Hand-over after the visit to the toy importer

They want a ready-to-fly toy quadcopter with a camera and a hand-held transmitter. They sell one product to several store chains under several names, 100,000 sets a year, and each chain reviews it every season. Returns hurt them most, so shoppers must be able to change the outer parts that break most at home, with a small screwdriver.

**Aircraft**
- At most 350 mm square over everything and 110 mm high when standing; at most 150 g ready to fly.
- Drives rated 22 W in all at 3.7 V; six minutes in the air per charge.
- Takes their stock flight pack: 3.7 V, 600 mAh, 25C, up to 43 x 25.5 x 8.5 mm, with leads and a keyed BT2.0 plug. The pack is changed without tools.
- Carries only its own 2 MP camera, which records to a microSD card. It is aimed by hand, from level to 40 degrees down. No live picture.
- Flown in living rooms and calm gardens, on damp grass too. Walls and furniture must not reach the rotors from outside. A 1 m fall onto a hard floor must not crush the pack.
- Players must see at dusk which way it points.

**Transmitter**
- Held like a game pad, within 165 x 115 x 60 mm. Four proportional commands and eleven keys; control to 40 m.
- Runs on AA cells. Their cover must need a tool, and its fasteners must not get lost (toy standard EN 62115).
- Aircraft and transmitter together, with all cells: at most 350 g.

**Who makes it**
An injection moulder with a hand-assembly line. Their moulds take at most three moving side cores, and the line has small presses and screwdrivers but no plastic welding.

# The design

**What the pack and the weight leave us**

I plan for 140 g in the air, or 1.37 N, so each rotor carries 0.34 N in hover. The pack holds 0.6 Ah x 3.7 V = 2.2 Wh. At the full 22 W that is six minutes with nothing in reserve, so hover has to draw much less. The hard cases are hover time, climb on a nearly empty pack, a 1 m fall and a flight into a wall.

**Large, slow rotors on gears**

A coreless brushed motor, 7 x 20 mm, gives 3.7 V / 5,236 rad/s = 0.71 mN m per ampere. A quarter of 22 W is 1.5 A, so 1.06 mN m.

Driving the propeller directly fails. For a given lift and blade shape, torque grows with diameter. I estimate 3.7 mN m at 4,600 rpm for a 135 mm propeller, so 1.06 mN m turns one of only 39 mm. Shaft power rises as diameter falls: 1.8 W x 135 / 39 = 6.2 W, more than the 5.5 W going in.

So each rotor is 135 mm across and geared 63 to 10. Hover then needs 3.7 / 6.3 = 0.59 mN m at the motor. A current of 1.03 A gives 0.73, which leaves a fifth for friction. At full throttle 5.4 / 6.3 = 0.86 mN m stands against 1.06 at 1.5 A.

The rotors stand on a 156 mm square, which leaves 21 mm between neighbouring tips.

**Where the motor stands**

With the motor above the gear, pinion down, the can would reach about 26 mm above the seam. The blades pass over it only a millimetre or so higher, which leaves no room for the leads at the can's end, so the whole rotor would have to rise. I stand the motor in a foot below the arm, pinion up, with the gear between the shells.

**Holding 10.95 mm between two shafts**

At module 0.3 the tooth tips clear the roots by only 0.075 mm. One moulded acetal mount therefore holds both the motor and the rotor's bushes, and the soft shell has no say in the centre distance. Its ring grips the motor with 0.08 mm. Two pegs in the shell's opening keep the unit from swinging.

The gear is acetal and the pinion PA6, since unlike plastics run better together. Tooth force at full throttle is 5.4 / 9.45 = 0.57 N on a 2.2 mm face, and 1.4 / 1.5 = 0.93 N at the controller's 2 A limit.

The rotor shaft is headed from 23MnB4 wire, hardened and ground. Its 1.96 mm journal runs in two bought oil-filled bronze bushes of 2 mm bore. Lift, at most about 0.48 N, passes through a clip into the lower bush, with 0.2 mm of end play.

**Guards against walls**

Each guard is a band on three spokes round the outboard side, 77.5 mm from the rotor's axis and at least 6.7 mm beyond the blade tips. It stands 3 mm past the blades' top, since lift bends them upward and a finger could reach them from the side over a lower band. Full rings would add about 2.7 g of band each. That takes the aircraft to 148 g, and the 1.46 N of lift I expect on a nearly empty pack to 1.01 times the weight. It would hardly climb, so the inboard sides stay open.

That leaves a gap of about 90 mm between two guards, wide enough for a chair leg. A strip 2 mm thick and 4 mm high bridges each gap, pressed into a socket at the end of either band. Strips and sockets weigh 3.2 g in all and leave 1.06 times the weight.

At 1 m/s the aircraft carries 0.07 J, or 70 N mm. The worst place for a hit is 25 mm from a strip's middle, where it takes 0.55 N to bend it by 1 mm. It gives way by √(2 x 70 / 0.55) = 16 mm, and a leg 30 mm thick has 21 mm to go before it meets a blade. At that bend it pushes back with 8.8 N, and 8.8 N x 19 mm x 69 mm / 88 mm = 131 N mm over 2.7 mm³ is 49 MPa. That is more than PP stands, so the strip may stay bent and give way further. It needs a larger section, and the lift to carry it. The guards give way a little too, so this hit and faster ones are to be tested.

**Keeping the floor from the pack**

The pack lies in a bay 9.6 mm high under the body, against its own 8.5 mm, and the camera hangs from the bay's door. The door shuts on both side walls, so a blow on the camera is meant to go into them and not into the pack. If the last 2 mm of a 1 m fall take all the energy, the force is 1.37 J / 2 mm = 685 N. Over two strips of 47 x 1 mm that is 7 MPa. The door's 1.5 mm plate is weaker. The case's sides press on it 6 mm inboard of the walls, and 343 N x 6 mm / 18 mm³ = 114 MPa is more than twice what ABS stands. So the skids and feet must take well over half of the energy first.

The 4.2 mm skids are soft. When they give way the four feet come next, 17 mm above the floor. A lens turned fully down hangs at 24.9 mm and the camera case at 26.7 mm, so feet that ended level with the case would let the lens land first. Now the arms can bend 7.9 mm before it touches. With its two shells taken as loose halves, I estimate an arm at 15 N/mm under its foot. If the four take the whole fall they bend by √(2 x 1,370 N mm / 60 N/mm) = 6.8 mm. That puts 15 x 6.8 = 102 N on each foot. The arm's stress under it must still be worked out, and the skin thickened if PP can't stand it. Whether they spring back is to be tested.

The lens head turns on two trunnions. Its weight needs less than 1.1 g x 8.4 mm = 0.09 mN m. Two squeezed rubber rings should hold about 3 mN m, still to be tested.

**Shells, legs and blades that bend**

At this volume every housing part, gear and propeller is injection moulded. Shells, feet, guards, strips, skids and propellers are PP, which bends in a crash where a stiffer plastic cracks. The shells' skin is 0.8 mm. Door, camera case and transmitter are ABS, for stiffness and clean edges. The lower shell uses all three side cores: one for the nose lamp and two for the door's pins. Screws, snaps and press fits join the housings, so nothing needs welding.

**A transmitter one cell deep**

Three AA cells lie side by side, and the whole is 52 mm thick. A second layer would add 14 mm and pass the 60 mm limit. Six cells would also add 69 g and bring the set to 374 g.

Two bought thumb sticks give the four proportional commands. Their springs return them to centre, except the throttle, which a friction brake holds. Eleven click switches of 1.6 N sit under two four-way pads, two centre keys and a power key.

**Current, plugs and leads**

The pack can give 25 x 0.6 = 15 A; the aircraft takes 8.3 A at most, through a 9 A plug and a 10 A fuse. A stalled motor would draw 3.7 / 0.76 = 4.9 A. The controller holds each to 2 A, the rating of its plug, and stops all four if one stays there for half a second.

Motor leads rise beside the can, leave under the mount's flange away from the gear, and are pinched in two forks in the arm. The pack's plug comes out of the bay on a pigtail, so both halves are gripped in the open. The camera's lead turns about the door's hinge, so opening pulls nothing.

**Building and mending it**

Lenses and lamps go into the lower shell, then the four finished drives from above and the feet from below. The board follows with its plugs, then the upper shell with twelve screws from below. The camera is built on the door, and the door is pinned in. Guards, strips, propellers and skids come last, so they come off first: one screw for a propeller, one for the guard under it once its two strips are pulled up, and snaps for the skids.

**Check against the brief**

- Aircraft size: met, 311 mm square and 98 mm high.
- Mass: 140 g for the aircraft and 305 g for the set are estimates inside both limits, to be weighed.
- Drive power: met by calculation, 4 x 1.5 A x 3.7 V = 22 W.
- Six minutes: to be tested. Hover with lamps and camera takes 4.4 A, so 80% of the pack gives 6.5 minutes. Constant full throttle misses it.
- Pack: met; it has 45 x 26 x 9.6 mm for its 43 x 25.5 x 8.5 mm, and changes by hand. Whether EN 62115 accepts a door without a tool there must be assessed.
- Camera: recording is built in, and the tilt is met, 0 to 45 degrees.
- Walls and furniture: missed by calculation at 1 m/s, and to be tested once mended. A flat wall meets the band first, but a push of about 4 N between spokes may bring the band to the blades. Two guards then take up 2 x 4 N x 6.7 mm / 2 = 27 N mm of the 70, so the band must be stiffer or stand further out. A strip isn't shown to stop a chair leg until it has more section. A faster hit may still reach the blades. The band keeps fingers out from the side only, and in the four gaps a finger can still pass over or under the 4 mm strip. If tests show that a blade can cut a finger there, or from above or below, its edges must be made thicker and rounder, since the lift can't carry ribs over it.
- 1 m fall: to be tested, with the lens turned down as the worst case. The door's plate is the weak point, and needs ribs if legs and arms leave it more than it stands.
- Damp grass: to be tested. Arms and feet are vented to cool the motors, so water can get in.
- Dusk: four arm lamps and one in the nose; to be tested. The arm lamps are all alike and the nose lamp can't be seen from behind, so the rear pair must first get another colour.
- Home repair: propellers, guards, legs and, by one screw each, the feet come off from outside with a small screwdriver. Whether an owner can pull a strip out of its sockets, a propeller off its knurl and a leg out of its snaps by hand is to be tested, and whether the strips stay in through a crash.
- Transmitter size: met, about 147 x 104 x 52 mm. All four proportional commands and eleven keys are there.
- Range of 40 m: to be tested.
- Cell cover: met; it needs a screwdriver and keeps its screws.

The weakest point is lift. I expect 1.4 times the weight on a full pack but only 1.06 times at 3.5 V, where the controller lands the aircraft. At the 150 g allowed that would be 1.46 / 1.47 = 0.99, so it stays open: the aircraft must weigh no more than planned, stronger guards included, or get stronger motors. The climb at 3.5 V, the 1 m fall, the guards and the blades' edges must pass their tests before release.

design.py (build123d, millimetres) builds the pieces and their assembly, and ends with product, the parts list, where each made piece names the folder of its shop programs. Its other words: bodies: what moves as one, the first standing still; joins: how the copies of a body hold; joints: a tree, each at 0 in the pose drawn; after: joints that move first; holds_by: the pair that keeps a setting, or hand, or load; lifted: off the floor for this move; stops: copies that meet at the end of a range; couples: gears, screws, belts and cables; followers: pushed along until they touch; cables: drawn only; order: each copy with the way it comes from, and how far; show: about six seconds of the product at work; beside: lies by the product; limbs: a latch, tab or flap that bends as part of its piece; yearly: how many are made in a year; spec: the ratings, loads, sizes and flows of such a product; turn: leaves its place by turning; drives: what moves each axis; balances: it walks, flies, swims or balances. Part 1 of 3:

FILE: design.py
"""Toy camera quadcopter with its transmitter. The aircraft's heights count from its seam, the transmitter's from its own."""
import functools
import math
from bisect import bisect
from itertools import accumulate

from build123d import *


# ---- aircraft: skin
SEAM = 62  # above the floor
ROTOR_SQUARE = 156
ROTOR_R = ROTOR_SQUARE / math.sqrt(2)
ARM_ANGLES = (225, 315, 45, 135)  # front right, front left, rear left, rear right; the nose points to -y
SKIN, WALL, DRAFT = 0.8, 1, 0.75  # the shells' skin, their inner walls
POD_TIP, LUG_X, LUG_R = 15, 13.4, 3.2  # beyond the rotor; the lug at the tip
LAP = (0.5, 0.1, 1.25, 1, 0.16)  # the stepped rim: outer lip, play, whole rim, height, lean
OUTLINE = [(26, 26), (32, 22), (40, 18.6), (55, 14.4), (70, 11.8), (88, 9.8), (94, 10.5), (102, 13), (109, 13.8), (118, 13), (130, 12)]  # along the arm, half width
CROWN = [(0, 19.5, 2, 2), (25, 18.8, 2, 2), (50, 14.2, 2, 1.9), (70, 10.9, 2.1, 1.9), (88, 8.9, 2.6, 2.4), (100, 8.5, 3.8, 2.9), (110, 8.5, 4, 3), (130, 8.5, 4, 3)]  # radius, height, fullness across and up
BELLY = [(0, 15, 3, 2.5), (25, 14.7, 3, 2.5), (50, 10.5, 2.6, 2.2), (70, 7.5, 2.6, 2.2), (88, 5.9, 3, 2.3), (100, 5.5, 3.8, 2.5), (110, 5.5, 4, 2.5), (130, 5.5, 4, 2.5)]
FRONT_CREASE = [(-42, -41, 0), (-28, -32, 0.8), (-9, -18.5, 1.7), (2, -12, 1.9), (13, -6.5, 1.7), (28, -4, 1.5)]  # x, y, depth of the step beside the crown's band
REAR_CREASE = [(-30, 15, 0), (-18, 17.5, 1), (-5, 21.5, 1.7), (8, 26.5, 1.7), (22, 34, 1), (36, 44, 0)]
CREASE_WIDTH, CREASE_FADE, CREASE_HOOK = 4, 16, 26  # at that x the front crease turns forward
ARM_VENTS = [(55, 10.1, 4.4), (59, 9.8, 3.8), (63, 9.5, 3.1), (67, 9.2, 2.4)]  # along the arm, across, length
POD_VENTS = [(-6.3, 10.1, 3.4), (-10.5, 8.9, 3.4), (-14.6, 7.5, 3.2)]  # from the rotor
BELLY_VENTS = [(51, 10.4, 4), (54.5, 9.8, 3.6), (58, 9.3, 3.2), (61.5, 8.8, 2.8)]
VENT_W = 1.1
HUB_HOLE, PINION_HOLE = 7.4, 2.8

# ---- screws of the aircraft, 1.7 thread-forming
PILOT, CLEAR, BOSS, WELL, POST, FLOOR = 1.35, 1.9, 3.6, 3.6, 5.6, 1.2
SPIGOT, SPIGOT_PLAY, LEAD_IN = 1, 0.2, 0.3  # the upper shell's bosses enter the lower shell's posts
SHELL_SCREWS = (44, 87, ROTOR_R + 11.9)

# ---- drive, about the rotor's axis with +x outboard
MODULE, PINION_TEETH, GEAR_TEETH, SHIFT = 0.3, 10, 63, 0.35
CENTRES = MODULE * (PINION_TEETH + GEAR_TEETH) / 2
PINION_BACKLASH, GEAR_BACKLASH = 0.02, 0.06
MOTOR_D, MOTOR_L, MOTOR_SHAFT, MOTOR_NOSE, MOTOR_Z = 7, 20, 1, 5, -1.2
GRIP, MOUNT_FIT = 2.5, 0.08  # the closed ring that grips the motor; 0.03 of the fit is left when it is damp and 50 K warmer
PINION_Z, PINION_L, PINION_BORE = 0.2, 4.3, 0.96
GEAR_Z, GEAR_HUB, GEAR_HUB_L, GEAR_RIM, GEAR_FACE, GEAR_LIFT, GEAR_WEB = 0.2, 5, 4.3, 16.4, 2.2, 0.6, 1.1
SHAFT_D, JOURNAL, SHAFT_TOP, SHAFT_END, SHAFT_CONE, KNURL_GRIP, KNURL_L = 2.5, 1.96, 22, -15.6, 0.5, 0.04, 7
SHAFT_STEP, COLLAR_D, COLLAR_T = GEAR_Z + 0.6, 3.6, 0.8  # the cone lies inside the gear's hub, which stops on the collar
PROP_THREAD, PROP_TAP_DRILL, PROP_TAP_L, PROP_DRILL_L = 1.6, 1.25, 4.6, 5.6
BUSH_D, BUSH_BORE, BUSH_L, LOWER_BUSH_Z, END_PLAY = 4, 2, 2.5, -13.7, 0.2
CLIP_GROOVE, CLIP_SLOT, CLIP_T = 1.5, 0.45, 0.4  # DIN 6799 1.5
CLIP_Z = LOWER_BUSH_Z - END_PLAY - CLIP_T
SEAT_TOP, SEAT_BOTTOM = -3.7, -6.2  # the ring in the lower shell between mount and foot
MOUNT_TOP, MOUNT_END, MOUNT_WALL, SLEEVE_D, SLEEVE_END, TUBE_D = -0.2, -13.5, 1, 9, -11.2, 5.8
FOOT_SCREW_X = 6.2
MOUNT_FLANGE, POD_OPENING = (-CENTRES, 5.9, 1.6, 7.3), (-CENTRES, 4.6, 2.3, 6)  # two circles: x and radius of each
MOUNT_PEG_D, MOUNT_PEG_L, MOUNT_PEG_PLAY = 1.6, 2, 0.15  # two pegs at the widest place of the shell's opening keep the drive from swinging about its motor
MOTOR_LEAD, LAMP_LEAD, BATTERY_LEAD, CELL_LEAD = 0.8, 0.6, 1.3, 0.7  # over the insulation
CHANNEL_ANGLE, CHANNEL_W, CHANNEL_R = 150, 2.2, 5.5  # about the motor: its leads rise inboard of it, and leave under the mount's flange
FORKS, FORK_T, FORK_Z, FORK_TOP = (82.5, 52), 5.2, -2.6, -0.6  # along and across the arm: forks that pinch the leads below the seam

# ---- pod foot
FOOT_END, FOOT_WALL = -45, 0.8  # the feet land before a lens turned down, by more than the arms bend
FOOT_TOP = (-CENTRES, 6.3, 2.2, 7.7)
FOOT_TOE = (-CENTRES, 4.9, -9.9, 4.95)
FOOT_VENTS = [(-8, 8), (-3.8, 4.5)]  # x, length
FOOT_PLAY = 0.2  # between its two guide ribs and the motor's sleeve

# ---- propeller
PROP_R, PROP_TOP, STEM_D, STEM_END, PROP_FLOOR, PROP_WELL = 67.5, 33, 6, 6.5, 1.2, 3.5
BLADE = [(0, 5.2, -5.2, 0, 2), (4, 5.9, -6.2, 1.2, 1.9), (9, 6.6, -10, 4.6, 1.4), (14, 7, -13.2, 7.2, 1.1), (20, 7, -14.2, 7.8, 1), (35, 6.2, -11.6, 5.7, 0.9),
         (53, 4.9, -7.8, 3.2, 0.85), (63, 4, -5.6, 2, 0.8), (66, 2.8, -4.7, 1.5, 0.8), (PROP_R, 0.6, -3.2, 0.7, 0.8)]  # radius, leading edge, trailing edge, its drop, thickness
CAMBER = 0.04
PROP_ANGLES = (-8, 14, -58, 42)

# ---- guard
GUARD_Z, GUARD_ROOT, GUARD_COLLAR, GUARD_EYE = 8.6, 3.6, 8.6, 4.2
GUARD_R, GUARD_TOP, BAND_H, BAND_T, BAND_LEAN, BAND_END = 77.5, 36, 6.5, 1.6, 18, 5
BAND_FOOT = 0.25  # the round on the band's lower edge, which runs on along the spokes
STRIP_T, STRIP_H, STRIP_Z, STRIP_EYE = 2, 4, GUARD_TOP - 5, 3.6  # the strips that bridge the gaps between the guards
STRIP_PEG_D, STRIP_PEG_L, STRIP_GRIP = 2.2, 4, 0.06
STRIP_SOCKET, STRIP_SOCKET_D, STRIP_SOCKET_L, STRIP_WEB = (76.2, 4.8), 4, 4.5, 1.3  # along and beside each end spoke
SPOKE_W, SPOKE_T, SPOKE_ANGLE, SPOKE_KNEE, SPOKE_FLARE = 5, 1, 68, 54, 4.5
SPOKE_ROOT, SPOKE_DEPTH, RIB_T, DIMPLE = 17, 4.4, 1.1, 1.4  # beyond its root each spoke is a T, with the rib below
GUARD_SCREW_X, GUARD_PEGS, PEG_D = 7.4, [(3, 6), (3, -6)], 1.8
COLLAR_CORES, CORE_D = [(x, way * y) for x, y in ((5.9, 3.5), (-0.1, 6.5), (-2.6, 5.9)) for way in (-1, 1)], 1.7  # under the guard's collar

# ---- skid
SKID_D, SKID_POST, SKID_TRACK, SKID_TOP = 4.2, (25, 22), 125, -8
SKID_LEG = [(27.5, 23.3, -20.8), (36, 28.5, -25), (46, 34, -30), (56, 40, -37), (61.3, 44, -47), (62.4, 42.5, -56)]
SKID_KNEE, SKID_RUNNER = -16.5, 33
SOCKET_D, SOCKET_END = 6.6, -16.4
BARB, BARB_R, BARB_Z, BARB_WINDOW, POST_SLIT, SLIT_END = 0.45, 1.1, -10.6, 2.1, 1.2, -15.6  # each post is slit, and springs two pips into the socket's windows

# ---- battery bay and door
BAY_W, BAY_FRONT, BAY_REAR, BAY_END, BAY_CEILING, BAY_CORNER = 36, -27, 30, -22.5, -11.4, 2
BAY_L, BAY_Y = BAY_REAR - BAY_FRONT, (BAY_FRONT + BAY_REAR) / 2
DOOR_T, DOOR_GAP, KNUCKLE_R, KNUCKLE_X, HINGE_PIN, HINGE_PIN_L, HINGE_PIN_X = 1.5, 0.25, 2, 13.7, 1.5, 3.5, 14.6
HINGE_Y, HINGE_Z = BAY_FRONT + WALL + DOOR_GAP + KNUCKLE_R, BAY_END + KNUCKLE_R
DOOR_SEAT = (HINGE_Y + 3.4, BAY_REAR - 2.6)  # from y to y the door shuts on both side walls, which take a hard landing past the cell
LATCH_W, LATCH_T, LATCH_Y, LATCH_TOP, LATCH_GAP, LATCH_CATCH, LATCH_TAB = 7, 1.2, BAY_REAR - 7.7, -11.9, 1.8, 0.7, 1.8
LEDGE_Y, LEDGE_TOP = BAY_REAR - 2.7, BAY_END + 1.4
BATTERY, BATTERY_Y = (25.5, 43, 8.5), -2.5  # 852540 at its largest, with protection board and wrap
BATTERY_PLAY, BATTERY_END_PLAY, BAY_RIBS, END_RIB_X, LEAD_WAY = 0.5, 2, (-10, 3), 5.2, 5.7  # the leads run under the ribs of one side
BATTERY_PLUG, BATTERY_PITCH, BATTERY_SOCKET = (3.4, 6.4, 9, 6), 3, (15, 5)  # BT2.0, as all plugs: section, socket's length, plug's grip; it lies on edge beside the cell
PIGTAIL_HOLES, PIGTAIL_SLOT = [(BATTERY_SOCKET[0], -19.1), (BATTERY_SOCKET[0], -16.1)], (14.4, -17.6)  # plus and minus are laced through the board, then pass the bay's roof

# ---- nose lamp
BOARD_W, BOARD_L, BOARD_CORNER, BOARD_T, BOARD_Z = 49, 43, 2, 0.8, -6
BOARD_SCREWS, BOARD_REST = [(x, y) for x in (-13.5, 13.5) for y in (-1, 17.5)], (-7, -15.5)
SWITCH_AT, SWITCH_BODY, SWITCH_LEVER, SWITCH_TRAVEL, SWITCH_PITCH = (-21.5, 6), (3.7, 8.5, 3.5), (1.5, 2, 7), 2, 2.5
CAMERA_SOCKET, CAMERA_PLUG, PH_PITCH = (22, 4), (4.4, 7.9, 6, 3.2), 2  # JST PH, 3 ways
FINGER_ROOM = (15, 23)  # a hollow in the belly round the camera's plug
MOTOR_SOCKETS, MOTOR_PLUG = [(-20.5 + 7 * k, -18.7) for k in (0, 3, 2, 1)], (5.9, 4.4, 6, 3.2)  # JST PH, 2 ways; in the order of the arms
LAMP_SOCKETS, LAMP_PLUG, PICO_PITCH = [(-20.5, -2), (20.5, -2), (20.5, 17.5), (-20.5, 17.5), (20.5, -8)], (4.25, 3.2, 4.2, 1.5), 1.25  # Molex PicoBlade, 2 ways; the last for the nose
PICO_HOLE, LEAD_HOLE, PIN_HOLE, LEG_HOLE, POWER_HOLE, RELIEF_HOLE = 0.55, 0.8, 0.9, 1.1, 1.2, 1.4
BATTERY_PADS, AERIAL_PAD = [(21.5, -14), (15, -8)], (13.6, 13.4)  # plus and minus
NOSE_LAMP_Y, NOSE_LAMP_Z = -29, -7.2
LENS_AT, LENS_L, LENS_W, LENS_SEAT, LENS_END, LENS_WALL = 70, 18, 5.4, -4.3, -9.6, 1.1

# ---- camera
CAMERA_W, CAMERA_FRONT, CAMERA_REAR, CAMERA_HALF, CAMERA_WALL = 24.4, -11.7, 19.2, 6.4, 1.2
CAMERA_Z, SKIRT, SKIRT_PLAY, SKIRT_LAP = BAY_END - CAMERA_HALF, 1, 0.15, 1.2  # the top's skirt laps over the bottom
HEAD_Y, HEAD_R, HEAD_W, SNOUT_D, SNOUT_L, TRUNNION, CHEEK_X, TILT = -5.6, 4.5, 9, 6.4, 8.4, 3, 5.3, 45
CAMERA_SCREWS, CAMERA_LEAD_Y = [(8.6, -1.4), (-8.6, 15.2)], 2.2
CAMERA_BOARD, CAMERA_BOARD_Y, CARD_HOLDER_H = (21.4, 15, 0.8), 10.2, 1.8
CARD, CARD_X = (15, 11, 1), 6  # microSD

# ---- transmitter
TX_AT, TX_TURN, TX_SEAM = (15.5, -161), -27, 22
TX_HALF, TX_WALL = 15, 1.8
TX_LAP = (0.9, 0.1, 2.1, 1.5, 0.2)
BUMPER_X, BUMPER_H, BUMPER_PROUD = (28, 53), 3.5, 1.1  # the raised pad across the seam on each shoulder
TX_RIM = [(0, 38), (12, 39), (22, 43), (33, 46.5), (45, 45), (56, 37.5), (63, 25), (68.5, 8), (72.5, -15), (73.3, -33), (70.5, -48), (61, -56), (51, -51.5), (42, -41.5), (32, -30.5), (19, -24.7), (0, -23.5)]
TX_FACE = [(0, 32), (11, 32.5), (22, 35.5), (33, 38.5), (43, 37.5), (50, 32), (53.5, 22), (54.5, 9), (54.5, -3), (53.5, -10), (51.5, -14.5), (48, -17), (43.5, -17), (37, -15.5), (28, -14.2), (16, -13.6), (0, -13.5)]
GRIP_LINE = [(37.5, -5.2, 1), (41, -7.4, 0.55), (48, -12.5, 0.5), (56.5, -22, 0.5), (62, -31.5, 0.5), (64.5, -38, 1.2)]  # x, y, height of the cutter's axis
STICK_X, STICK_Y, STICK_Z, STICK_TILT = 42, 25, 6.7, 25
BEZEL_R, DOME_R, DOME_WALL, DOME_SKIRT, WINDOW, WINDOW_CORNER = 16, 13.8, 1.2, 70, 20.4, 4.5
THUMB_D, THUMB_TOP, NECK_D, LEVER_D, LEVER_TOP = 16.5, 23, 6.4, 3, 13
PAD_X, PAD_D, PAD_RING, PAD_CENTRE, PAD_WEB, PAD_RISE, PAD_PLAY, PAD_SWITCH_R = 22.7, 24.2, 27.4, 8.2, 1.1, 1.2, 0.25, 8.8
PAD_RECESS, PAD_LAND, PAD_EYE, KEY_FLANGE, KEY_FLOAT = 0.35, 14, 10.1, 11.7, 0.4  # room for the switches' tolerance in height
KEY_Y, KEY_D, SCOOP_DEPTH, TX_LAMP_Y = 22.6, 14.5, 0.6, 6.6
TX_BOARD, TX_BOARD_CORNER, TX_BOARD_Y, TX_BOARD_TOP = (106, 47, 1.6), 6, 9.5, 0.5
TACT_H, TACT_TRAVEL = 11, 0.25
TX_PILOT, TX_CLEAR, TX_BOSS, TX_WELL, TX_POST, TX_FLOOR = 1.75, 2.5, 4.6, 4.7, 7.4, 1.6  # 2.2 thread-forming screws
TX_SHELL_SCREWS = [(s * x, y) for x, y in ((57, -32), (30, 38.5)) for s in (-1, 1)]
TX_BOARD_SCREWS = [(s * x, y) for x, y in ((42, -4), (20, 24)) for s in (-1, 1)]
BOX_W, BOX_L, BOX_Y, BOX_CEILING, BOX_WALL, COVER_T = 64, 50, 4.3, -5.6, 1.6, 1.6  # the cells' box
CELL_D, CELL_L, CELL_PITCH, CELL_Z = 14.3, 50.3, 15.2, -13  # AA (IEC LR6)
CONTACT_X, CONTACT_T, CONTACT_H, PIP, TANG, SPRING_PRESS = 29.75, 0.4, 10, 0.8, (1, 3), 0.3
CONTACT_STOP, STOP_Y = (1.5, 1.2), 3.5  # ledges on the box's end walls, so far on each side of a cell's axis
COVER_SCREW_X, COVER_SEAT = 36, -18.2
CAPTIVE_L, CAPTIVE_NECK, CAPTIVE_NECK_D, CAPTIVE_HOLE = 10, 6, 1.5, 1.8  # the cover's screws are waisted, and their thread stays behind its holes
STICK_BODY, STICK_POT, STICK_BALL, GIMBAL_R = (13.2, 13.2, 10.5), (9.6, 3.2, 9.6), 2.8, 3.9
STICK_LEGS = [(x, y) for x in (-5, 5) for y in (-5.9, 5.9)]
STICK_PINS = [(k * 2.5, -8.7) for k in (-1, 0, 1)] + [(-8.7, k * 2.5) for k in (-1, 0, 1)]
TACT_BODY, TACT_LEGS = (6, 6, 3.5), [(x, y) for y in (2.25, -2.25) for x in (-3.25, 3.25)]
BUZZER_AT, BUZZER_PITCH, BUZZER_HOLE, SOUND_HOLE = (44.5, 8), 7.6, 1, 1.4  # under the board
LAMP_PITCH, TX_LAMP_Z, SUPPLY_SOCKET, TX_AERIAL_PAD = 2.54, 7.4, (-44.5, 8), (-12, 30.5)

UP = (Align.CENTER, Align.CENTER, Align.MIN)
DOWN = (Align.CENTER, Align.CENTER, Align.MAX)
CUT = Mode.SUBTRACT
PODS = [Rot(0, 0, a) * Pos(ROTOR_R, 0, 0) for a in ARM_ANGLES]
ARMS = [Rot(0, 0, a) for a in ARM_ANGLES]
CHANNEL = Pos(-CENTRES, 0) * Rot(0, 0, CHANNEL_ANGLE)
SKID_SOCKETS = [(i * SKID_POST[0], j * SKID_POST[1]) for i in (-1, 1) for j in (-1, 1)]
CELL_ROWS = [BOX_Y + k * CELL_PITCH for k in (-1, 0, 1)]
SWITCH_PINS = [(SWITCH_AT[0], SWITCH_AT[1] + k * SWITCH_PITCH) for k in (-1, 0, 1)]
CAMERA_PINS = [(CAMERA_SOCKET[0], CAMERA_SOCKET[1] + k * PH_PITCH) for k in (-1, 0, 1)]
MOTOR_PINS = [[(x + k * PH_PITCH / 2, y) for k in (-1, 1)] for x, y in MOTOR_SOCKETS]  # plus and minus
*LAMP_PINS, SUPPLY_PINS = [[(x + k * PICO_PITCH / 2, y) for k in (1, -1)] for x, y in (*LAMP_SOCKETS, SUPPLY_SOCKET)]
STICKS, PADS = [(x * STICK_X, STICK_Y) for x in (-1, 1)], [(x * PAD_X, 0) for x in (-1, 1)]
TANGS = [(-1, CELL_ROWS[0]), (1, BOX_Y - CELL_PITCH / 2), (-1, BOX_Y + CELL_PITCH / 2), (1, CELL_ROWS[2])]  # side and y of each contact, from minus to plus
CONTACT_STOPS = [(side * (BOX_W / 2 - BOX_WALL), y + way * STOP_Y) for side in (-1, 1) for y in CELL_ROWS for way in (-1, 1)]
TACT_SPOTS = [(side * PAD_X + PAD_SWITCH_R * i, PAD_SWITCH_R * j) for side in (-1, 1) for i, j in ((1, 0), (0, 1), (-1, 0), (0, -1))] + [(0, KEY_Y), *PADS]


# ======== features that repeat
def level(z):
    return Plane.XY.offset(z)


def pin(d, z0, z1, mode=Mode.ADD, draft=DRAFT):
    """A round boss or hole, d across at z0, that narrows toward z1 by the draft (and widens if that is negative)."""
    r0, r1 = d / 2, d / 2 - abs(z1 - z0) * math.tan(math.radians(draft))
    with Locations((0, 0, min(z0, z1))):
        if draft:
            Cone(*((r0, r1) if z0 < z1 else (r1, r0)), abs(z1 - z0), align=UP, mode=mode)
        else:
            Cylinder(r0, abs(z1 - z0), align=UP, mode=mode)


def slab(w, l, z0, z1, at=(0, 0), corner=0.0, mode=Mode.ADD, draft=DRAFT):
    """A rib, box or pocket, w by l at z0, that narrows toward z1 by the draft."""
    with BuildSketch(level(z0), mode=Mode.PRIVATE) as plan:
        with Locations(at):
            RectangleRounded(w, l, corner) if corner else Rectangle(w, l)
    extrude(plan.sketch, z1 - z0, taper=draft, mode=mode)


def oblong(l, w, z0, z1, mode=Mode.ADD, draft=0.5):
    """A lens's outline on each arm, l by w at z0."""
    with BuildSketch(level(z0), mode=Mode.PRIVATE) as plan:
        with Locations(*ARMS), Locations((LENS_AT, 0)):
            SlotOverall(l, w)
    extrude(plan.sketch, z1 - z0, taper=draft, mode=mode)


def spigot(d):
    """The end of a boss, below the seam."""
    pin(d, LEAD_IN - SPIGOT, 0, draft=-DRAFT)
    pin(d, LEAD_IN - SPIGOT, -SPIGOT, draft=45)


def spigot_seat(d):
    pin(d + 2 * SPIGOT_PLAY, -SPIGOT, 0, CUT, 0)
    pin(d + 2 * (SPIGOT_PLAY + LEAD_IN), 0, -LEAD_IN - 0.1, CUT, 45)


def rebate(outline, lap):
    """What an upper half gives up for the tongue; outline(inset, z) is the housing's rim."""
    lip, play, _, high, lean = lap
    return Solid.make_loft([outline(lip - lean / high, -1), outline(lip + lean, high + play)], ruled=True)


def tongue(outline, lap):
    """What stands on a lower half, before that is hollowed; its lean leads the upper half on."""
    lip, play, _, high, lean = lap
    return Solid.make_loft([outline(lip + play, 0), outline(lip + play + lean, high)], ruled=True)


def throat(outline, lap, deep):
    """The room inside a lower half's tongue and thickened rim."""
    _, _, rim, high, _ = lap
    return Solid.make_loft([outline(rim + (deep + high) * math.tan(math.radians(DRAFT)), -deep), outline(rim, high + 0.5)], ruled=True)


def egg(x0, r0, x1, r1, z=0.0, grow=0.0):
    """Two circles on the x axis and their common tangents."""
    r0, r1 = r0 + grow, r1 + grow
    c = (r0 - r1) / (x1 - x0)
    s = math.sqrt(1 - c * c)
    a, b, d, e = (x0 + r0 * c, r0 * s, z), (x1 + r1 * c, r1 * s, z), (x1 + r1 * c, -r1 * s, z), (x0 + r0 * c, -r0 * s, z)
    return Face(Wire([Edge.make_three_point_arc(a, (x0 - r0, 0, z), e), Edge.make_line(e, d), Edge.make_three_point_arc(d, (x1 + r1, 0, z), b), Edge.make_line(b, a)]))


def read(rows, x):
    """A table's columns at x, on curves that pass through its rows, never overshoot them and end level."""
    k = min(max(bisect([r[0] for r in rows], x) - 1, 0), len(rows) - 2)
    a, b = rows[k], rows[k + 1]
    h = b[0] - a[0]
    t = min(max((x - a[0]) / h, 0), 1)

    def slope(j, i):
        if j in (0, len(rows) - 1):
            return 0
        p, q = ((rows[m + 1][i] - rows[m][i]) / (rows[m + 1][0] - rows[m][0]) for m in (j - 1, j))
        return 2 * p * q / (p + q) if p * q > 0 else 0
    return [(1 + 2 * t) * (1 - t) ** 2 * a[i] + t * (1 - t) ** 2 * h * slope(k, i) + t * t * (3 - 2 * t) * b[i] + t * t * (t - 1) * h * slope(k + 1, i) for i in range(1, len(a))]


def teeth(count, shift, backlash):
    """Involute outline, 20 degrees, with a tooth on +x."""
    pressure = math.radians(20)
    pitch = MODULE * count / 2
    base, tip, root = pitch * math.cos(pressure), pitch + MODULE * (1 + shift), pitch - MODULE * (1.25 - shift)
    involute = lambda a: math.tan(a) - a
    half = lambda r: (MODULE * (math.pi / 2 + 2 * shift * math.tan(pressure)) - backlash) / (2 * pitch) + involute(pressure) - involute(math.acos(min(base / r, 1)))
    start, edges = max(base, root), []
    for k in range(count):
        at = lambda r, side, k=k: Vector(r, 0).rotate(Axis.Z, 360 * k / count + side * math.degrees(half(r)))
        edges += [Edge.make_three_point_arc(at(start, s), at((start + tip) / 2, s), at(tip, s)) for s in (-1, 1)]
        edges += [Edge.make_line(at(root, s), at(start, s)) for s in (-1, 1) if start > root]
        edges += [Edge.make_line(at(tip, -1), at(tip, 1)), Edge.make_line(at(root, 1), at(root, -1, k + 1))]
    return Face(Wire(edges))


# ======== aircraft: skin
FLANK = [(s * s - t * t, s * t) for s, t in OUTLINE]  # so tabled, the flanks of two arms meet without a kink


def outward(s, t, wall):
    """0 on an arm's centre line and 1 at its rim; s runs along the arm and t across."""
    q = abs(s * s - t * t)
    rim = read(FLANK, q)[0]
    rim -= wall * (q * q + 4 * rim * rim) ** 0.25
    return math.hypot(s * t / rim, max(s - ROTOR_R, 0) / (POD_TIP - wall))


def step_down(x, y):
    """How far the crown falls away in front of and behind its slanted band."""
    fall = 0
    for rows, way in ((FRONT_CREASE, -1), (REAR_CREASE, 1)):
        line, depth = read(rows, x)
        beyond = max((y - line) * way, 0)
        if way < 0 and beyond:
            inside = max(CREASE_HOOK - x, 0)
            depth *= math.exp(-(beyond / (2 * CREASE_FADE)) ** 2)
            beyond *= inside / math.hypot(beyond, inside)
        t = min(beyond / CREASE_WIDTH, 1)
        fall += depth * t * t * (3 - 2 * t) * math.exp(-(beyond / CREASE_FADE) ** 2)
    return fall


def skin_point(s, t, side, wall, angle):
    """The point of the crown (side 1) or belly (-1) over s, t of the arm at that angle."""
    x, y, _ = Vector(s, t).rotate(Axis.Z, angle)
    high, wide, up = read(CROWN if side > 0 else BELLY, math.hypot(s, t))
    lean = 0.008  # gives the rim its draft
    full = ((max(1 - outward(s, t, wall) ** wide, 0) + lean) ** (1 / up) - lean ** (1 / up)) / ((1 + lean) ** (1 / up) - lean ** (1 / up))
    return Vector(x, y, side * full * (high - wall - (step_down(x, y) if side > 0 else 0)))


def across(station, way, wall):
    """The way from an arm's centre line (0) to its rim (1). Toward the middle these ways swing round until they lie between two arms."""
    swing = math.radians(45) * max(1 - station / 85, 0) ** 1.25
    at = lambda d: (station + d * math.sin(swing), way * d * math.cos(swing))
    inside, outside = 0, 40
    for _ in range(45):
        middle = (inside + outside) / 2
        inside, outside = (middle, outside) if outward(*at(middle), wall) < 1 else (inside, middle)
    return lambda share: at(inside * share)


def seam_line(inset, z):
    """The aircraft's outline, so far inside its rim; each flank of an arm is five short curves."""
    stations = [*range(0, 84, 6), *range(84, 108, 3), *(ROTOR_R + (POD_TIP - inset) * math.sin(math.radians(a)) for a in range(-6, 90, 12))]
    flank = [across(s, 1, inset)(1) for s in stations]
    arm = [*((s, -t) for s, t in flank), (ROTOR_R + POD_TIP - inset, 0), *flank[:0:-1]]
    rim = [Vector(s, t, z).rotate(Axis.Z, angle) for angle in sorted(ARM_ANGLES) for s, t in arm]
    at = lambda k: rim[k % len(rim)]
    way = lambda k: (at(k + 1) - at(k)).normalized() + (at(k) - at(k - 1)).normalized()
    return Wire([Edge.make_spline([at(k + n) for n in range(7)], [way(k), way(k + 6)], parameters=list(range(7))) for k in range(0, len(rim), 6)])


def half_section(station, way, side, wall, angle):
    at = across(station, way, wall)
    point = lambda k: skin_point(*at(1 - (1 - k) ** 3), side, wall, angle)
    fine = [point(k / 60) for k in range(61)]
    run = [0, *accumulate((b - a).length for a, b in zip(fine, fine[1:]))]
    count = 18 if side > 0 else 10
    spots = [(bisect(run, d := run[-1] * k / count) - 1, d) for k in range(1, count)]
    points = [fine[0], *(point((i + (d - run[i]) / (run[i + 1] - run[i])) / 60) for i, d in spots), Vector(fine[-1].X, fine[-1].Y, 0)]
    ways = [(b - a).normalized() * (run[-1] / count) for a, b in ((fine[0], point(0.001)), (fine[-6], points[-1]))]
    return Edge.make_spline(points, ways, parameters=list(range(count + 1)), scale=False)


@functools.cache
def skin(side, wall=0.0):
    """The solid between the seam and the crown (side 1) or belly (-1); with a wall, the room inside it."""
    stations = [0, 1, *(2.5 * k for k in range(1, 20)), *range(50, 86, 5), *(88 + 2.5 * k for k in range(9))]
    stations += [ROTOR_R + (POD_TIP - wall) * math.sin(math.radians(a)) for a in (0, 10, 20, 30, 40, 49, 57, 64, 70, 75, 79, 82)]
    faces = []
    for angle in ARM_ANGLES:
        flanks = [[half_section(s, way, side, wall, angle) for s in stations] for way in (-1, 1)]
        faces += Shell.make_loft([Wire([a.reversed(), b]) for a, b in zip(*flanks)]).faces()
        a, b = flanks[0][-1], flanks[1][-1]
        faces.append(Face(Wire([a, b, Edge.make_line(a @ 1, b @ 1)])))
    rim = [e for f in faces for e in f.edges() if all(abs((e @ u).Z) < 1e-5 for u in (0, 0.5, 1))]
    return Solid(Shell([*faces, Face(Wire(rim))])).fix()


def lamp_holders(top):
    """Ribs that reach down onto both ends of each lens and behind the nose lamp"""
    foot = LENS_SEAT + LENS_WALL + 0.15
    with BuildPart(mode=Mode.PRIVATE) as ribs:
        with BuildSketch(level(foot)):
            with Locations(*ARMS), Locations(*[(LENS_AT + way * LENS_L / 2, 0) for way in (-1, 1)]):
                Rectangle(SKIN, 2)
        extrude(amount=top - foot, taper=-0.55)
        slab(SKIN, 3, NOSE_LAMP_Z - 1, top, (0, NOSE_LAMP_Y + 1.65), draft=-0.55)
    return ribs.part


def lugs(side):
    """The halves of the lugs at the pods' tips."""
    with Locations(*PODS), Locations(Location((LUG_X, 0, 0), (90 - 90 * side, 0, 180))):
        Sphere(LUG_R, arc_size1=0, align=None)


def vents(places, rows, slant):
    with BuildSketch(mode=Mode.PRIVATE) as slots:
        for s, t, length in rows:
            with Locations(*places), Locations(*[Location((s, way * t), way * (90 - slant)) for way in (-1, 1)]):
                SlotOverall(length, VENT_W)
    return slots.sketch


def make_upper_shell():
    with BuildPart() as room:
        add(skin(1, SKIN))
        add(rebate(seam_line, LAP))
        add(lamp_holders(20), mode=CUT)
        with Locations(*ARMS), Locations(*[(s, 0) for s in SHELL_SCREWS]):
            pin(BOSS, LEAD_IN - SPIGOT, 20, CUT, -DRAFT)
        with Locations(*PODS):
            with Locations((GUARD_SCREW_X, 0)):
                pin(BOSS + 0.2, 4.2, 10, CUT, -DRAFT)
            with Locations((POD_TIP - 1.4, 0, -1)):
                Box(2.4, 3, 10, align=UP, mode=CUT)  # ties the boss to the pod's tip
    with BuildPart() as shell:
        add(skin(1))
        lugs(1)
        add(room.part, mode=CUT)
        with Locations(*ARMS), Locations(*[(s, 0) for s in SHELL_SCREWS]):
            spigot(BOSS)
        add(lamp_holders(0))
        with Locations(*ARMS):
            for s, deep in zip(SHELL_SCREWS, (6.5, 7.5, 5)):
                with Locations((s, 0)):
                    pin(PILOT + 0.08, -SPIGOT, deep, CUT, 0.55)
        with Locations(*PODS):
            with Locations((GUARD_SCREW_X, 0), *GUARD_PEGS):
                pin(BOSS, GUARD_Z - 0.7, GUARD_Z)  # pads under the guard
        with BuildSketch():
            with Locations(*PODS):
                Circle(HUB_HOLE / 2)
                with Locations((-CENTRES, 0)):
                    Circle(PINION_HOLE / 2)
                with Locations((GUARD_SCREW_X, 0)):
                    Circle(PILOT / 2)
                with Locations(*GUARD_PEGS):
                    Circle(PEG_D / 2 + 0.05)
            add(vents(ARMS, ARM_VENTS, 8))
            add(vents(PODS, POD_VENTS, -12))
        extrude(amount=20, mode=CUT)
    return shell.part


def latch_room():
    """Above the ledge, and open through the bay's ceiling."""
    with BuildPart(mode=Mode.PRIVATE) as room:
        slab(LATCH_W + 1, 2.2, LEDGE_TOP, BAY_CEILING + WALL + 0.5, (0, BAY_REAR - WALL - 1.1), draft=-0.5)
    return room.part


def barb_windows():
    """Two in the wall of each skid's socket, open to the top."""
    with BuildPart(mode=Mode.PRIVATE) as windows:
        for x, y in SKID_SOCKETS:
            for way in (-1, 1):
                slab(BARB_WINDOW, 2.2, BARB_Z - 0.9, SKID_TOP + 2 * WALL, (x, y + way * (SOCKET_D / 2 - 0.7)), draft=-DRAFT)
    return windows.part


def side_holes(reach=3):
    """For the nose lamp and the door's two pins."""
    with BuildPart(mode=Mode.PRIVATE) as holes:
        with Locations(Location((0, NOSE_LAMP_Y, NOSE_LAMP_Z), (90, 0, 0))):
            pin(5.1, 0.5, 7 + reach, draft=0)
        with Locations(*[Location((x * (BAY_W / 2 - WALL - 0.5), HINGE_Y, HINGE_Z), (0, x * 90, 0)) for x in (-1, 1)]):
            pin(HINGE_PIN + 0.2, 0, reach, draft=0)
    return holes.part


def lead_fork(lead):
    """About its slot, which pinches two leads side by side."""
    with BuildPart(mode=Mode.PRIVATE) as fork:
        slab(SKIN, 2 * lead + 2, FORK_TOP, -12, draft=-0.55)
        slab(3, 2 * lead - 0.15, FORK_Z - lead / 2, 0, mode=CUT, draft=-4)
    return fork.part


def pod_ring():
    """What the mount's flange rests on, less the channel for the motor's leads."""
    with BuildPart(mode=Mode.PRIVATE) as ring:
        extrude(egg(*FOOT_TOP, SEAT_TOP, 0.2), 3, (0, 0, -1))
        with Locations(CHANNEL):
            Box(10, CHANNEL_W, 20, align=(Align.MIN, Align.CENTER, Align.CENTER), mode=CUT)
    return ring.part


def finger_room(grow):
    """The hollow round the camera's plug; with grow, and so much of its wall."""
    with BuildPart(mode=Mode.PRIVATE) as hollow:
        slab(FINGER_ROOM[0] + 2 * grow, FINGER_ROOM[1] + 2 * grow, BAY_CEILING + grow, -17, (BAY_W / 2 + 0.4 + FINGER_ROOM[0] / 2, CAMERA_SOCKET[1]), 2 + grow, draft=-DRAFT)
    return hollow.part


def make_lower_shell():
    roof, stop, wide, front, rear = BAY_CEILING + WALL, BAY_END + DOOR_T, BAY_W / 2 - WALL, BAY_FRONT + WALL, BAY_REAR - WALL
    screws = [arm * Pos(s, 0) for arm in ARMS for s in SHELL_SCREWS]
    ring, motor_fork, lamp_fork = pod_ring(), lead_fork(MOTOR_LEAD), lead_fork(LAMP_LEAD)
    with BuildPart() as room:
        add(skin(-1, SKIN))
        Box(4 * ROTOR_R, 4 * ROTOR_R, 5, align=UP)
        add(throat(seam_line, LAP, 16), mode=Mode.INTERSECT)
        slab(BAY_W, BAY_L, roof, -16, (0, BAY_Y), BAY_CORNER, CUT, -DRAFT)
        add(finger_room(WALL), mode=CUT)
        with Locations(*screws):
            pin(POST, 0, -16, CUT, -DRAFT)
        with Locations(*SKID_SOCKETS):
            pin(SOCKET_D, SKID_TOP + WALL, -16, CUT, -DRAFT)
        with Locations(*BOARD_SCREWS):
            pin(BOSS + 0.2, BOARD_Z, BAY_CEILING, CUT, -DRAFT)
        slab(20, SKIN, BOARD_Z, BAY_CEILING, BOARD_REST, mode=CUT, draft=-DRAFT)  # under the motors' sockets
        oblong(LENS_L + 2 * LENS_WALL, LENS_W + 2 * LENS_WALL, LENS_SEAT, -12, CUT, -DRAFT)
        add([pod * ring for pod in PODS], mode=CUT)
        add([arm * Pos(s, FORK_T) * motor_fork for arm in ARMS for s in FORKS] + [arm * Pos(FORKS[1], -FORK_T) * lamp_fork for arm in ARMS], mode=CUT)
        slab(8, 1.2, NOSE_LAMP_Z + 4, -16, (0, NOSE_LAMP_Y - 1.66), mode=CUT, draft=-0.5)  # holds the nose lamp
    with BuildPart() as lip:
        add(tongue(seam_line, LAP))
        with Locations(*PODS), Locations((POD_TIP, 0)):
            Box(8, POST + 1, 5, mode=CUT)  # the screw's post takes its place at the tip
    with BuildPart() as shell:
        add(skin(-1))
        lugs(-1)
        add(lip.part)
        slab(BAY_W, BAY_L, BAY_END, -11, (0, BAY_Y), BAY_CORNER, draft=-DRAFT)
        with Locations(*SKID_SOCKETS):
            pin(SOCKET_D, SOCKET_END, -11, draft=-DRAFT)
        extrude([pod * egg(*FOOT_TOP, SEAT_BOTTOM) for pod in PODS], 2.4, (0, 0, 1))
        add(room.part, mode=CUT)
        with BuildPart(mode=CUT):  # the bay, less the ribs that guide the battery
            slab(2 * wide, rear - front, BAY_END, BAY_CEILING, (0, BAY_Y), BAY_CORNER - WALL)
            for x in (-1, 1):
                for y in BAY_RIBS:
                    slab(2 * (wide - BATTERY[0] / 2 - BATTERY_PLAY), 1, stop + (LEAD_WAY if x > 0 else 0), roof, (x * wide, y), mode=CUT, draft=-0.5)
                slab(1, 2 * (BATTERY_Y - BATTERY[1] / 2 - BATTERY_PLAY - front), HINGE_Z + 2.5, roof, (x * END_RIB_X, front), mode=CUT, draft=-0.5)
                slab(1, 2 * (rear - BATTERY_Y - BATTERY[1] / 2 - BATTERY_END_PLAY), stop, roof, (x * END_RIB_X, rear - 0.1), mode=CUT, draft=-0.5)
            slab(LATCH_W, 2 * (rear - LEDGE_Y), BAY_END, LEDGE_TOP, (0, rear), mode=CUT, draft=0)
        slab(BAY_W + 2, DOOR_SEAT[1] - DOOR_SEAT[0], stop, BAY_END, (0, sum(DOOR_SEAT) / 2), mode=CUT, draft=-DRAFT)
        add(latch_room(), mode=CUT)
        add(finger_room(0), mode=CUT)
        slab(BATTERY_PLUG[0] + 0.6, BATTERY_PLUG[1] + 0.8, BAY_CEILING - 0.2, roof + 0.2, PIGTAIL_SLOT, mode=CUT, draft=0)
        slab(SWITCH_LEVER[0] + 1, SWITCH_LEVER[1] + SWITCH_TRAVEL + 1, -17, -11, SWITCH_AT, mode=CUT, draft=0)
        slab(CAMERA_PLUG[0] + 0.8, CAMERA_PLUG[1] + 0.8, BAY_CEILING - 0.2, roof + 0.2, CAMERA_SOCKET, mode=CUT, draft=0)
        with Locations(*screws):
            spigot_seat(BOSS)
        with BuildPart(mode=CUT):
            with Locations(*screws):
                pin(WELL, -SPIGOT - FLOOR, -16, draft=-DRAFT)
                pin(CLEAR, -SPIGOT - FLOOR, -SPIGOT, draft=0)
            with Locations(*SKID_SOCKETS):
                pin(SKID_D - 0.09, SKID_TOP, SOCKET_END, draft=-0.55)
            add(barb_windows())
            with Locations(*BOARD_SCREWS):
                pin(PILOT, BOARD_Z, BOARD_Z - 4.7, draft=0)
            oblong(LENS_L - 0.04, LENS_W - 0.04, LENS_SEAT, -12)
            extrude([pod * egg(*POD_OPENING, SEAT_TOP) for pod in PODS], 3, (0, 0, -1))
            with Locations(*[pod * CHANNEL for pod in PODS]):
                Box(CHANNEL_R, CHANNEL_W - 0.2, 7, align=(Align.MIN, Align.CENTER, Align.MAX))
            extrude(vents(ARMS, BELLY_VENTS, 8), -16)
        add(side_holes(), mode=CUT)
    return shell.part


def latch_flanks():
    """What the draft takes off the latch's sides."""
    foot, high = LEDGE_TOP + 0.5, LATCH_TOP + 1
    with BuildPart(mode=Mode.PRIVATE) as flanks:
        for x in (-1, 1):
            slab(2, 16, high, foot, (x * (LATCH_W / 2 + 1 - (high - foot) * math.tan(math.radians(DRAFT))), LATCH_Y))
    return flanks.part


def make_battery_door():
    wide, rear, top = BAY_W / 2 - WALL - DOOR_GAP, BAY_REAR - WALL - DOOR_GAP, BAY_END + DOOR_T
    bend = LATCH_GAP / 2 + LATCH_T
    out, catch = LATCH_Y + 2 * bend, LEDGE_TOP + 0.1
    with BuildPart() as door:
        with BuildSketch(level(BAY_END)) as plate:
            with Locations((0, HINGE_Y)):
                Rectangle(2 * wide, rear - HINGE_Y, align=(Align.CENTER, Align.MIN))
            fillet(plate.vertices().group_by(Axis.Y)[-1], BAY_CORNER - WALL)
            with Locations((0, sum(DOOR_SEAT) / 2)):
                Rectangle(BAY_W, DOOR_SEAT[1] - DOOR_SEAT[0] - 2 * DOOR_GAP)
            with Locations((0, LATCH_Y + LATCH_T)):
                Rectangle(LATCH_W + 2, 10, align=(Align.CENTER, Align.MIN), mode=CUT)
        extrude(amount=DOOR_T)
        with BuildSketch(Plane.YZ.offset(-wide), Plane.YZ.offset(KNUCKLE_X)):  # gussets behind the knuckles
            Polygon((HINGE_Y, top), (HINGE_Y + 9, top), (HINGE_Y + 0.4, HINGE_Z + KNUCKLE_R - 0.2), (HINGE_Y, HINGE_Z), align=None)
        extrude(amount=wide - KNUCKLE_X)
        with Locations(*[Location((x * KNUCKLE_X, HINGE_Y, HINGE_Z), (0, x * 90, 0)) for x in (-1, 1)]):
            pin(2 * KNUCKLE_R, 0, wide - KNUCKLE_X - 0.4, draft=0)
            pin(2 * KNUCKLE_R, wide - KNUCKLE_X - 0.4, wide - KNUCKLE_X, draft=45)
            pin(HINGE_PIN - 0.02, HINGE_PIN_X - KNUCKLE_X, wide - KNUCKLE_X, CUT, 0)
        with BuildPart():  # the U-shaped spring with its barb and finger tab
            with BuildSketch(Plane.YZ):
                with BuildLine():
                    a, b, c, d = ((y, LATCH_TOP - bend) for y in (LATCH_Y + 0.08, LATCH_Y + LATCH_T + 0.08, out - LATCH_T - 0.06, out))
                    Polyline(a, (LATCH_Y - 0.04, top), (LATCH_Y + LATCH_T, top), b)
                    ThreePointArc(b, (LATCH_Y + bend, LATCH_TOP - LATCH_T), c)
                    Polyline(c, (out - LATCH_T + 0.06, BAY_END - LATCH_TAB), (out + 0.06, BAY_END - LATCH_TAB), (out + 0.1, catch), (LEDGE_Y + LATCH_CATCH, catch + 0.22), (LEDGE_Y + LATCH_CATCH, catch + 0.6), (out + 0.05, catch + 3.4), d)
                    ThreePointArc(d, (LATCH_Y + bend, LATCH_TOP), a)
                make_face()
            extrude(amount=LATCH_W / 2, both=True)
            add(latch_flanks(), mode=CUT)
        with Locations(*CAMERA_SCREWS):
            pin(BOSS, CAMERA_Z, BAY_END, draft=-DRAFT)
            pin(PILOT + 0.05, CAMERA_Z, BAY_END, CUT, 0.5)
    return door.part


def make_arm_lens():
    with BuildPart() as lens:
        with BuildSketch(level(LENS_SEAT)):
            SlotOverall(LENS_L, LENS_W)
        extrude(amount=LENS_END - LENS_SEAT, taper=0.5)
        fillet(lens.edges().group_by(Axis.Z)[0], 1.6)
        with BuildSketch(level(LENS_SEAT)):
            SlotOverall(LENS_L + 2 * LENS_WALL, LENS_W + 2 * LENS_WALL)
        extrude(amount=LENS_WALL)
        for x in (-1, 1):
            slab(LENS_L / 2 - LENS_WALL - 2.6, LENS_W - 2 * LENS_WALL, LENS_SEAT + LENS_WALL, LENS_END + 1.3, (x * (LENS_L / 2 - LENS_WALL + 2.6) / 2, 0), 1.5, CUT)
        pin(3.1, LENS_SEAT + LENS_WALL, LENS_END + LENS_WALL, CUT, 0)
    return lens.part


def make_flight_board():
    with BuildPart() as board:
        slab(BOARD_W, BOARD_L, 0, BOARD_T, corner=BOARD_CORNER, draft=0)
        for spots, d in ((BOARD_SCREWS, CLEAR), (SWITCH_PINS + CAMERA_PINS + sum(MOTOR_PINS, []), PIN_HOLE), (sum(LAMP_PINS, []), PICO_HOLE), (BATTERY_PADS, POWER_HOLE), (PIGTAIL_HOLES, RELIEF_HOLE), ([AERIAL_PAD], LEAD_HOLE)):
            with Locations(*spots):
                Hole(d / 2)
    return board.part


def camera_slab(grow, z0, z1, mode=Mode.ADD):
    """The outline of the camera's case, so much larger at z0."""
    slab(CAMERA_W + 2 * grow, CAMERA_REAR - CAMERA_FRONT + 2 * grow, z0, z1, (0, (CAMERA_FRONT + CAMERA_REAR) / 2), 2 + CAMERA_WALL + grow, mode)


def camera_half(side):
    """The upper (1) or lower (-1) tray of the camera's case, open at z = 0, with the seats of the head's trunnions."""
    floor = side * (CAMERA_HALF - CAMERA_WALL)
    with BuildPart() as room:
        camera_slab(-CAMERA_WALL, 0, floor)
        for x in (-1, 1):
            slab(CAMERA_WALL, 11, 0, floor, (x * (CHEEK_X + CAMERA_WALL / 2), HEAD_Y - 1.5), mode=CUT, draft=-0.5)
            rest = -CAMERA_BOARD[2] if side < 0 else CARD_HOLDER_H if x > 0 else 0
            slab(CAMERA_WALL, 10, rest, floor, (x * 4, CAMERA_BOARD_Y), mode=CUT, draft=-0.5)
        if side < 0:
            with Locations(*CAMERA_SCREWS):
                pin(POST, 0, floor, CUT, -DRAFT)
    with BuildPart() as half:
        camera_slab(0, 0, side * CAMERA_HALF)
        fillet(half.edges().group_by(Axis.Z)[-1 if side > 0 else 0], CAMERA_WALL)
        if side > 0:
            camera_slab(SKIRT + SKIRT_PLAY, -SKIRT_LAP, SKIRT)
            camera_slab(SKIRT_PLAY, -SKIRT_LAP, 0, CUT)
        add(room.part, mode=CUT)
        with Locations((0, HEAD_Y)):
            Cylinder(TRUNNION / 2 + 0.1, 2 * CHEEK_X + 3, rotation=(0, 90, 0), mode=CUT)
    return half.part


def camera_notches(side):
    """The window for the lens, whose edges stop it level and looking down; above also the ways for card and lead."""
    tilt, floor = math.radians(TILT), CAMERA_WALL - CAMERA_HALF
    chin = HEAD_Y + (SNOUT_D / 2 + floor * math.cos(tilt)) / math.sin(tilt)
    with BuildPart(mode=Mode.PRIVATE) as notches:
        if side > 0:
            slab(SNOUT_D + 0.6, 3, -SKIRT_LAP, SNOUT_D / 2, (0, CAMERA_FRONT))
            slab(3, CARD[1] + 0.8, -SKIRT_LAP, CARD_HOLDER_H, (CAMERA_W / 2, CAMERA_BOARD_Y))
            slab(3, 2, -SKIRT_LAP, 2.2, (CAMERA_W / 2, CAMERA_LEAD_Y))
        else:
            slab(SNOUT_D + 0.6, 12, -CAMERA_HALF, 0, (0, chin - 6.05), draft=-0.5)
    return notches.part


def make_camera_top():
    with BuildPart() as top:
        add(camera_half(1))
        add(camera_notches(1), mode=CUT)
        with Locations(*CAMERA_SCREWS):
            pin(BOSS + 0.3, CAMERA_HALF, CAMERA_HALF - CAMERA_WALL, CUT, 0)
    return top.part


def make_camera_bottom():
    with BuildPart() as bottom:
        add(camera_half(-1))
        add(camera_notches(-1), mode=CUT)
        with Locations(*CAMERA_SCREWS):
            pin(WELL, -FLOOR, -CAMERA_HALF, CUT, -DRAFT)
            pin(CLEAR, 0, -FLOOR, CUT, 0)
    return bottom.part


# ======== drive
def lead_slit():
    """In the motor's sleeve, below its closed ring."""
    with BuildPart(mode=Mode.PRIVATE) as slit:
        slab(3, CHANNEL_W - 0.2, SEAT_TOP, SLEEVE_END - 1, (SLEEVE_D / 2, 0), draft=-DRAFT)
    return CHANNEL * slit.part


def make_motor_mount():
    flange = SEAT_TOP + MOUNT_WALL
    with BuildPart() as mount:
        extrude(egg(*MOUNT_FLANGE, SEAT_TOP), MOUNT_WALL, (0, 0, 1))
        for x, d, end in ((-CENTRES, SLEEVE_D, SLEEVE_END), (0, TUBE_D, MOUNT_END)):
            with Locations((x, 0)):
                pin(d, SEAT_TOP, end, draft=0.55)
                pin(d, flange, MOUNT_TOP)
        slab(CENTRES - 5, MOUNT_WALL, SEAT_TOP, SLEEVE_END + 1, (-CENTRES / 2, 0), draft=0.5)
        with Locations((FOOT_SCREW_X, 0)):
            pin(4, SEAT_TOP, SEAT_BOTTOM + 0.15)  # ends short, so that the screw clamps the shell's ring
            pin(4, flange, MOUNT_TOP - 0.4)
            pin(PILOT, SEAT_BOTTOM, MOUNT_TOP, CUT, 0)
        with Locations(*[(POD_OPENING[2], way * (POD_OPENING[3] - MOUNT_PEG_PLAY - MOUNT_PEG_D / 2)) for way in (-1, 1)]):
            pin(MOUNT_PEG_D, SEAT_TOP, SEAT_TOP - MOUNT_PEG_L)
        chamfer(mount.edges(Select.LAST).group_by(Axis.Z)[0], LEAD_IN)
        with Locations((-CENTRES, 0)):
            pin(MOTOR_D - MOUNT_FIT, MOTOR_Z, MOUNT_END, CUT, 0)
            pin(MOTOR_D + 2 * LEAD_IN, SLEEVE_END, SLEEVE_END + 1, CUT, 25)
            pin(4.4, MOTOR_Z, MOUNT_TOP, CUT, 0)
        pin(BUSH_D - 0.8, MOUNT_END, MOUNT_TOP, CUT)
        for seat, mouth in ((GEAR_Z - BUSH_L, MOUNT_TOP), (LOWER_BUSH_Z + BUSH_L, MOUNT_END)):
            pin(BUSH_D - MOUNT_FIT, seat, mouth, CUT, 0)
            pin(BUSH_D + LEAD_IN, mouth, (seat + mouth) / 2, CUT, 30)
        with BuildPart(mode=CUT):  # below its ring the motor is held by three straight ribs
            with Locations(CHANNEL):
                pin(MOTOR_D + 0.2, MOTOR_Z - GRIP, MOUNT_END, draft=-0.55)
                with PolarLocations(MOTOR_D / 2, 3, 60):
                    Box(2, 1.2, -MOUNT_END, align=DOWN, mode=CUT)
        add(lead_slit(), mode=CUT)
    return mount.part


def make_main_gear():
    with BuildPart() as gear:
        extrude(Pos(0, 0, GEAR_LIFT) * Rot(0, 0, 180 + 180 / GEAR_TEETH) * teeth(GEAR_TEETH, -SHIFT, GEAR_BACKLASH), GEAR_FACE, (0, 0, 1))  # a gap faces the pinion
        pin(GEAR_RIM, GEAR_LIFT, GEAR_LIFT + GEAR_FACE, CUT, 0)
        with BuildSketch(level(GEAR_LIFT)):
            with PolarLocations(0, 6):
                Rectangle(GEAR_RIM / 2 + 0.3, 1.5, align=(Align.MIN, Align.CENTER))
        extrude(amount=GEAR_WEB)
        pin(GEAR_HUB, GEAR_LIFT, GEAR_HUB_L)
        pin(GEAR_HUB - 0.6, 0, GEAR_LIFT)
        pin(SHAFT_D - KNURL_GRIP, 0, GEAR_HUB_L, CUT, 0)
        pin(SHAFT_D + LEAD_IN, GEAR_HUB_L, GEAR_HUB_L - 0.5, CUT, 30)
    return gear.part

def make_pinion():
    """Pressed on until the motor's shaft meets the floor of its bore."""
    with BuildPart() as pinion:
        extrude(teeth(PINION_TEETH, SHIFT, PINION_BACKLASH), PINION_L, (0, 0, 1))
        pin(PINION_BORE, 0, MOTOR_Z + MOTOR_NOSE - PINION_Z, CUT, 0)
        pin(PINION_BORE + LEAD_IN, 0, 0.5, CUT, 25)
    return pinion.part


def make_rotor_shaft():
    """Knurled under the gear and in the propeller."""
    with BuildPart() as shaft:
        pin(JOURNAL, SHAFT_END, SHAFT_STEP, draft=0)
        with Locations((0, 0, SHAFT_STEP)):
            Cone(JOURNAL / 2, SHAFT_D / 2, SHAFT_CONE, align=UP)
        pin(SHAFT_D, SHAFT_STEP + SHAFT_CONE, SHAFT_TOP, draft=0)
        pin(COLLAR_D, GEAR_Z + GEAR_HUB_L, GEAR_Z + GEAR_HUB_L + COLLAR_T, draft=0)
        chamfer(shaft.edges().group_by(Axis.Z)[0] + shaft.edges().group_by(Axis.Z)[-1], 0.15)
        with BuildSketch(level(CLIP_Z)):
            Circle(JOURNAL)
            Circle(CLIP_GROOVE / 2, mode=CUT)
        extrude(amount=CLIP_SLOT, mode=CUT)
        pin(PROP_THREAD, SHAFT_TOP, SHAFT_TOP - PROP_TAP_L, CUT, 0)
        pin(PROP_TAP_DRILL, SHAFT_TOP, SHAFT_TOP - PROP_DRILL_L, CUT, 0)
    return shaft.part


def foot_vents():
    with BuildSketch(Plane.XZ, mode=Mode.PRIVATE) as vents:
        for x, length in FOOT_VENTS:
            with Locations((x, SEAT_BOTTOM - 1.4 - length / 2)):
                SlotOverall(length, VENT_W, rotation=90)
    return vents.sketch


def make_foot():
    top, toe = SEAT_BOTTOM, FOOT_END
    with BuildPart() as room:
        loft([egg(*FOOT_TOP, top, -FOOT_WALL), egg(*FOOT_TOE, toe + FOOT_WALL, -FOOT_WALL)], ruled=True)
        fillet(room.edges().group_by(Axis.Z)[0], 1.2)
        with Locations((FOOT_SCREW_X, 0)):
            pin(POST + 0.4, top, toe, CUT, -DRAFT)
        slab(4, FOOT_WALL, MOTOR_Z - MOTOR_L - 0.05, toe, (-CENTRES - MOTOR_D / 2 - 1.2, 0), mode=CUT, draft=-0.55)  # keeps the motor in its seat
        with BuildPart(mode=CUT):  # a rib on each side of the motor's sleeve keeps the foot from turning on its screw
            slab(FOOT_WALL, 2 * SLEEVE_D, top, toe, (-CENTRES, 0), draft=-0.55)
            with Locations((-CENTRES, 0)):
                pin(SLEEVE_D + 2 * FOOT_PLAY, top, toe, CUT, 0.55)
                pin(SLEEVE_D + 2 * (FOOT_PLAY + LEAD_IN), top, top - 1, CUT, 25)
    with BuildPart() as foot:
        loft([egg(*FOOT_TOP, top), egg(*FOOT_TOE, toe)], ruled=True)
        fillet(foot.edges().group_by(Axis.Z)[0], 2.2)
        add(room.part, mode=CUT)
        with Locations((FOOT_SCREW_X, 0)):
            pin(WELL, top - FLOOR, toe, CUT, -DRAFT)
            pin(CLEAR, top, top - FLOOR, CUT, 0)
        extrude(foot_vents(), 10, both=True, mode=CUT)
    return foot.part


# ======== propeller, guard, skid
BLADE_STATIONS = (2, 4, 6.5, 9, 11.5, 14, 17, 20, 25, 30, 36, 42, 48, 54, 59, 62, 64, 65.5, 66.6, 67.2, PROP_R)


def blade_point(x, chord, up=0.0):
    """On the anticlockwise propeller: chord runs from -1 at the trailing edge to 1 at the leading edge, up from -1 below to 1 above."""
    lead, trail, drop, thick = read(BLADE, abs(x))
    way = math.copysign(1, x)
    arch = CAMBER * (lead - trail) * min(abs(x) / 12, 1) * (1 - chord * chord)
    return Vector(x, way * (trail + (lead - trail) * (1 + chord) / 2), PROP_TOP - thick / 2 - drop * (1 - chord) / 2 + arch + up * thick / 2 * math.hypot(1, drop / (lead - trail)))


def blade_section(x):
    """Back and face, each from the edge at -y to the edge at +y, where both are rounded."""
    across = (-0.96, -0.86, -0.65, -0.35, 0, 0.35, 0.65, 0.86, 0.96)
    way = 1 if x >= 0 else -1
    ends = [blade_point(x, way * c) for c in (-1, 1)]
    sides = [[blade_point(x, way * c, up * (1 - 0.25 * c ** 6)) for c in across] for up in (1, -1)]
    edges = [Edge.make_spline(side, parameters=list(across)) for side in sides]
    edges += [Edge.make_three_point_arc(sides[0][k], ends[k], sides[1][k]) for k in (0, -1)]
    return Face(Wire(edges))


def make_propeller_a():
    """Turns anticlockwise, seen from above."""
    with BuildPart() as prop:
        loft([blade_section(x) for x in (*(-r for r in BLADE_STATIONS[::-1]), 0, *BLADE_STATIONS)])
        pin(STEM_D + 0.3, PROP_TOP - 0.8, STEM_END, draft=0.6)
        pin(PROP_WELL, SHAFT_TOP + PROP_FLOOR, PROP_TOP + 1, CUT, -0.6)
        pin(PROP_THREAD + 0.2, SHAFT_TOP, SHAFT_TOP + PROP_FLOOR, CUT, 0)
        pin(SHAFT_D - KNURL_GRIP, SHAFT_TOP - KNURL_L, SHAFT_TOP, CUT, 0)
        pin(SHAFT_D + 0.15, SHAFT_TOP - KNURL_L, STEM_END, CUT, -1.5)
    return prop.part


def make_propeller_b():
    with BuildPart() as prop:
        add(mirror(make_propeller_a(), Plane.XZ, mode=Mode.PRIVATE))
    return prop.part
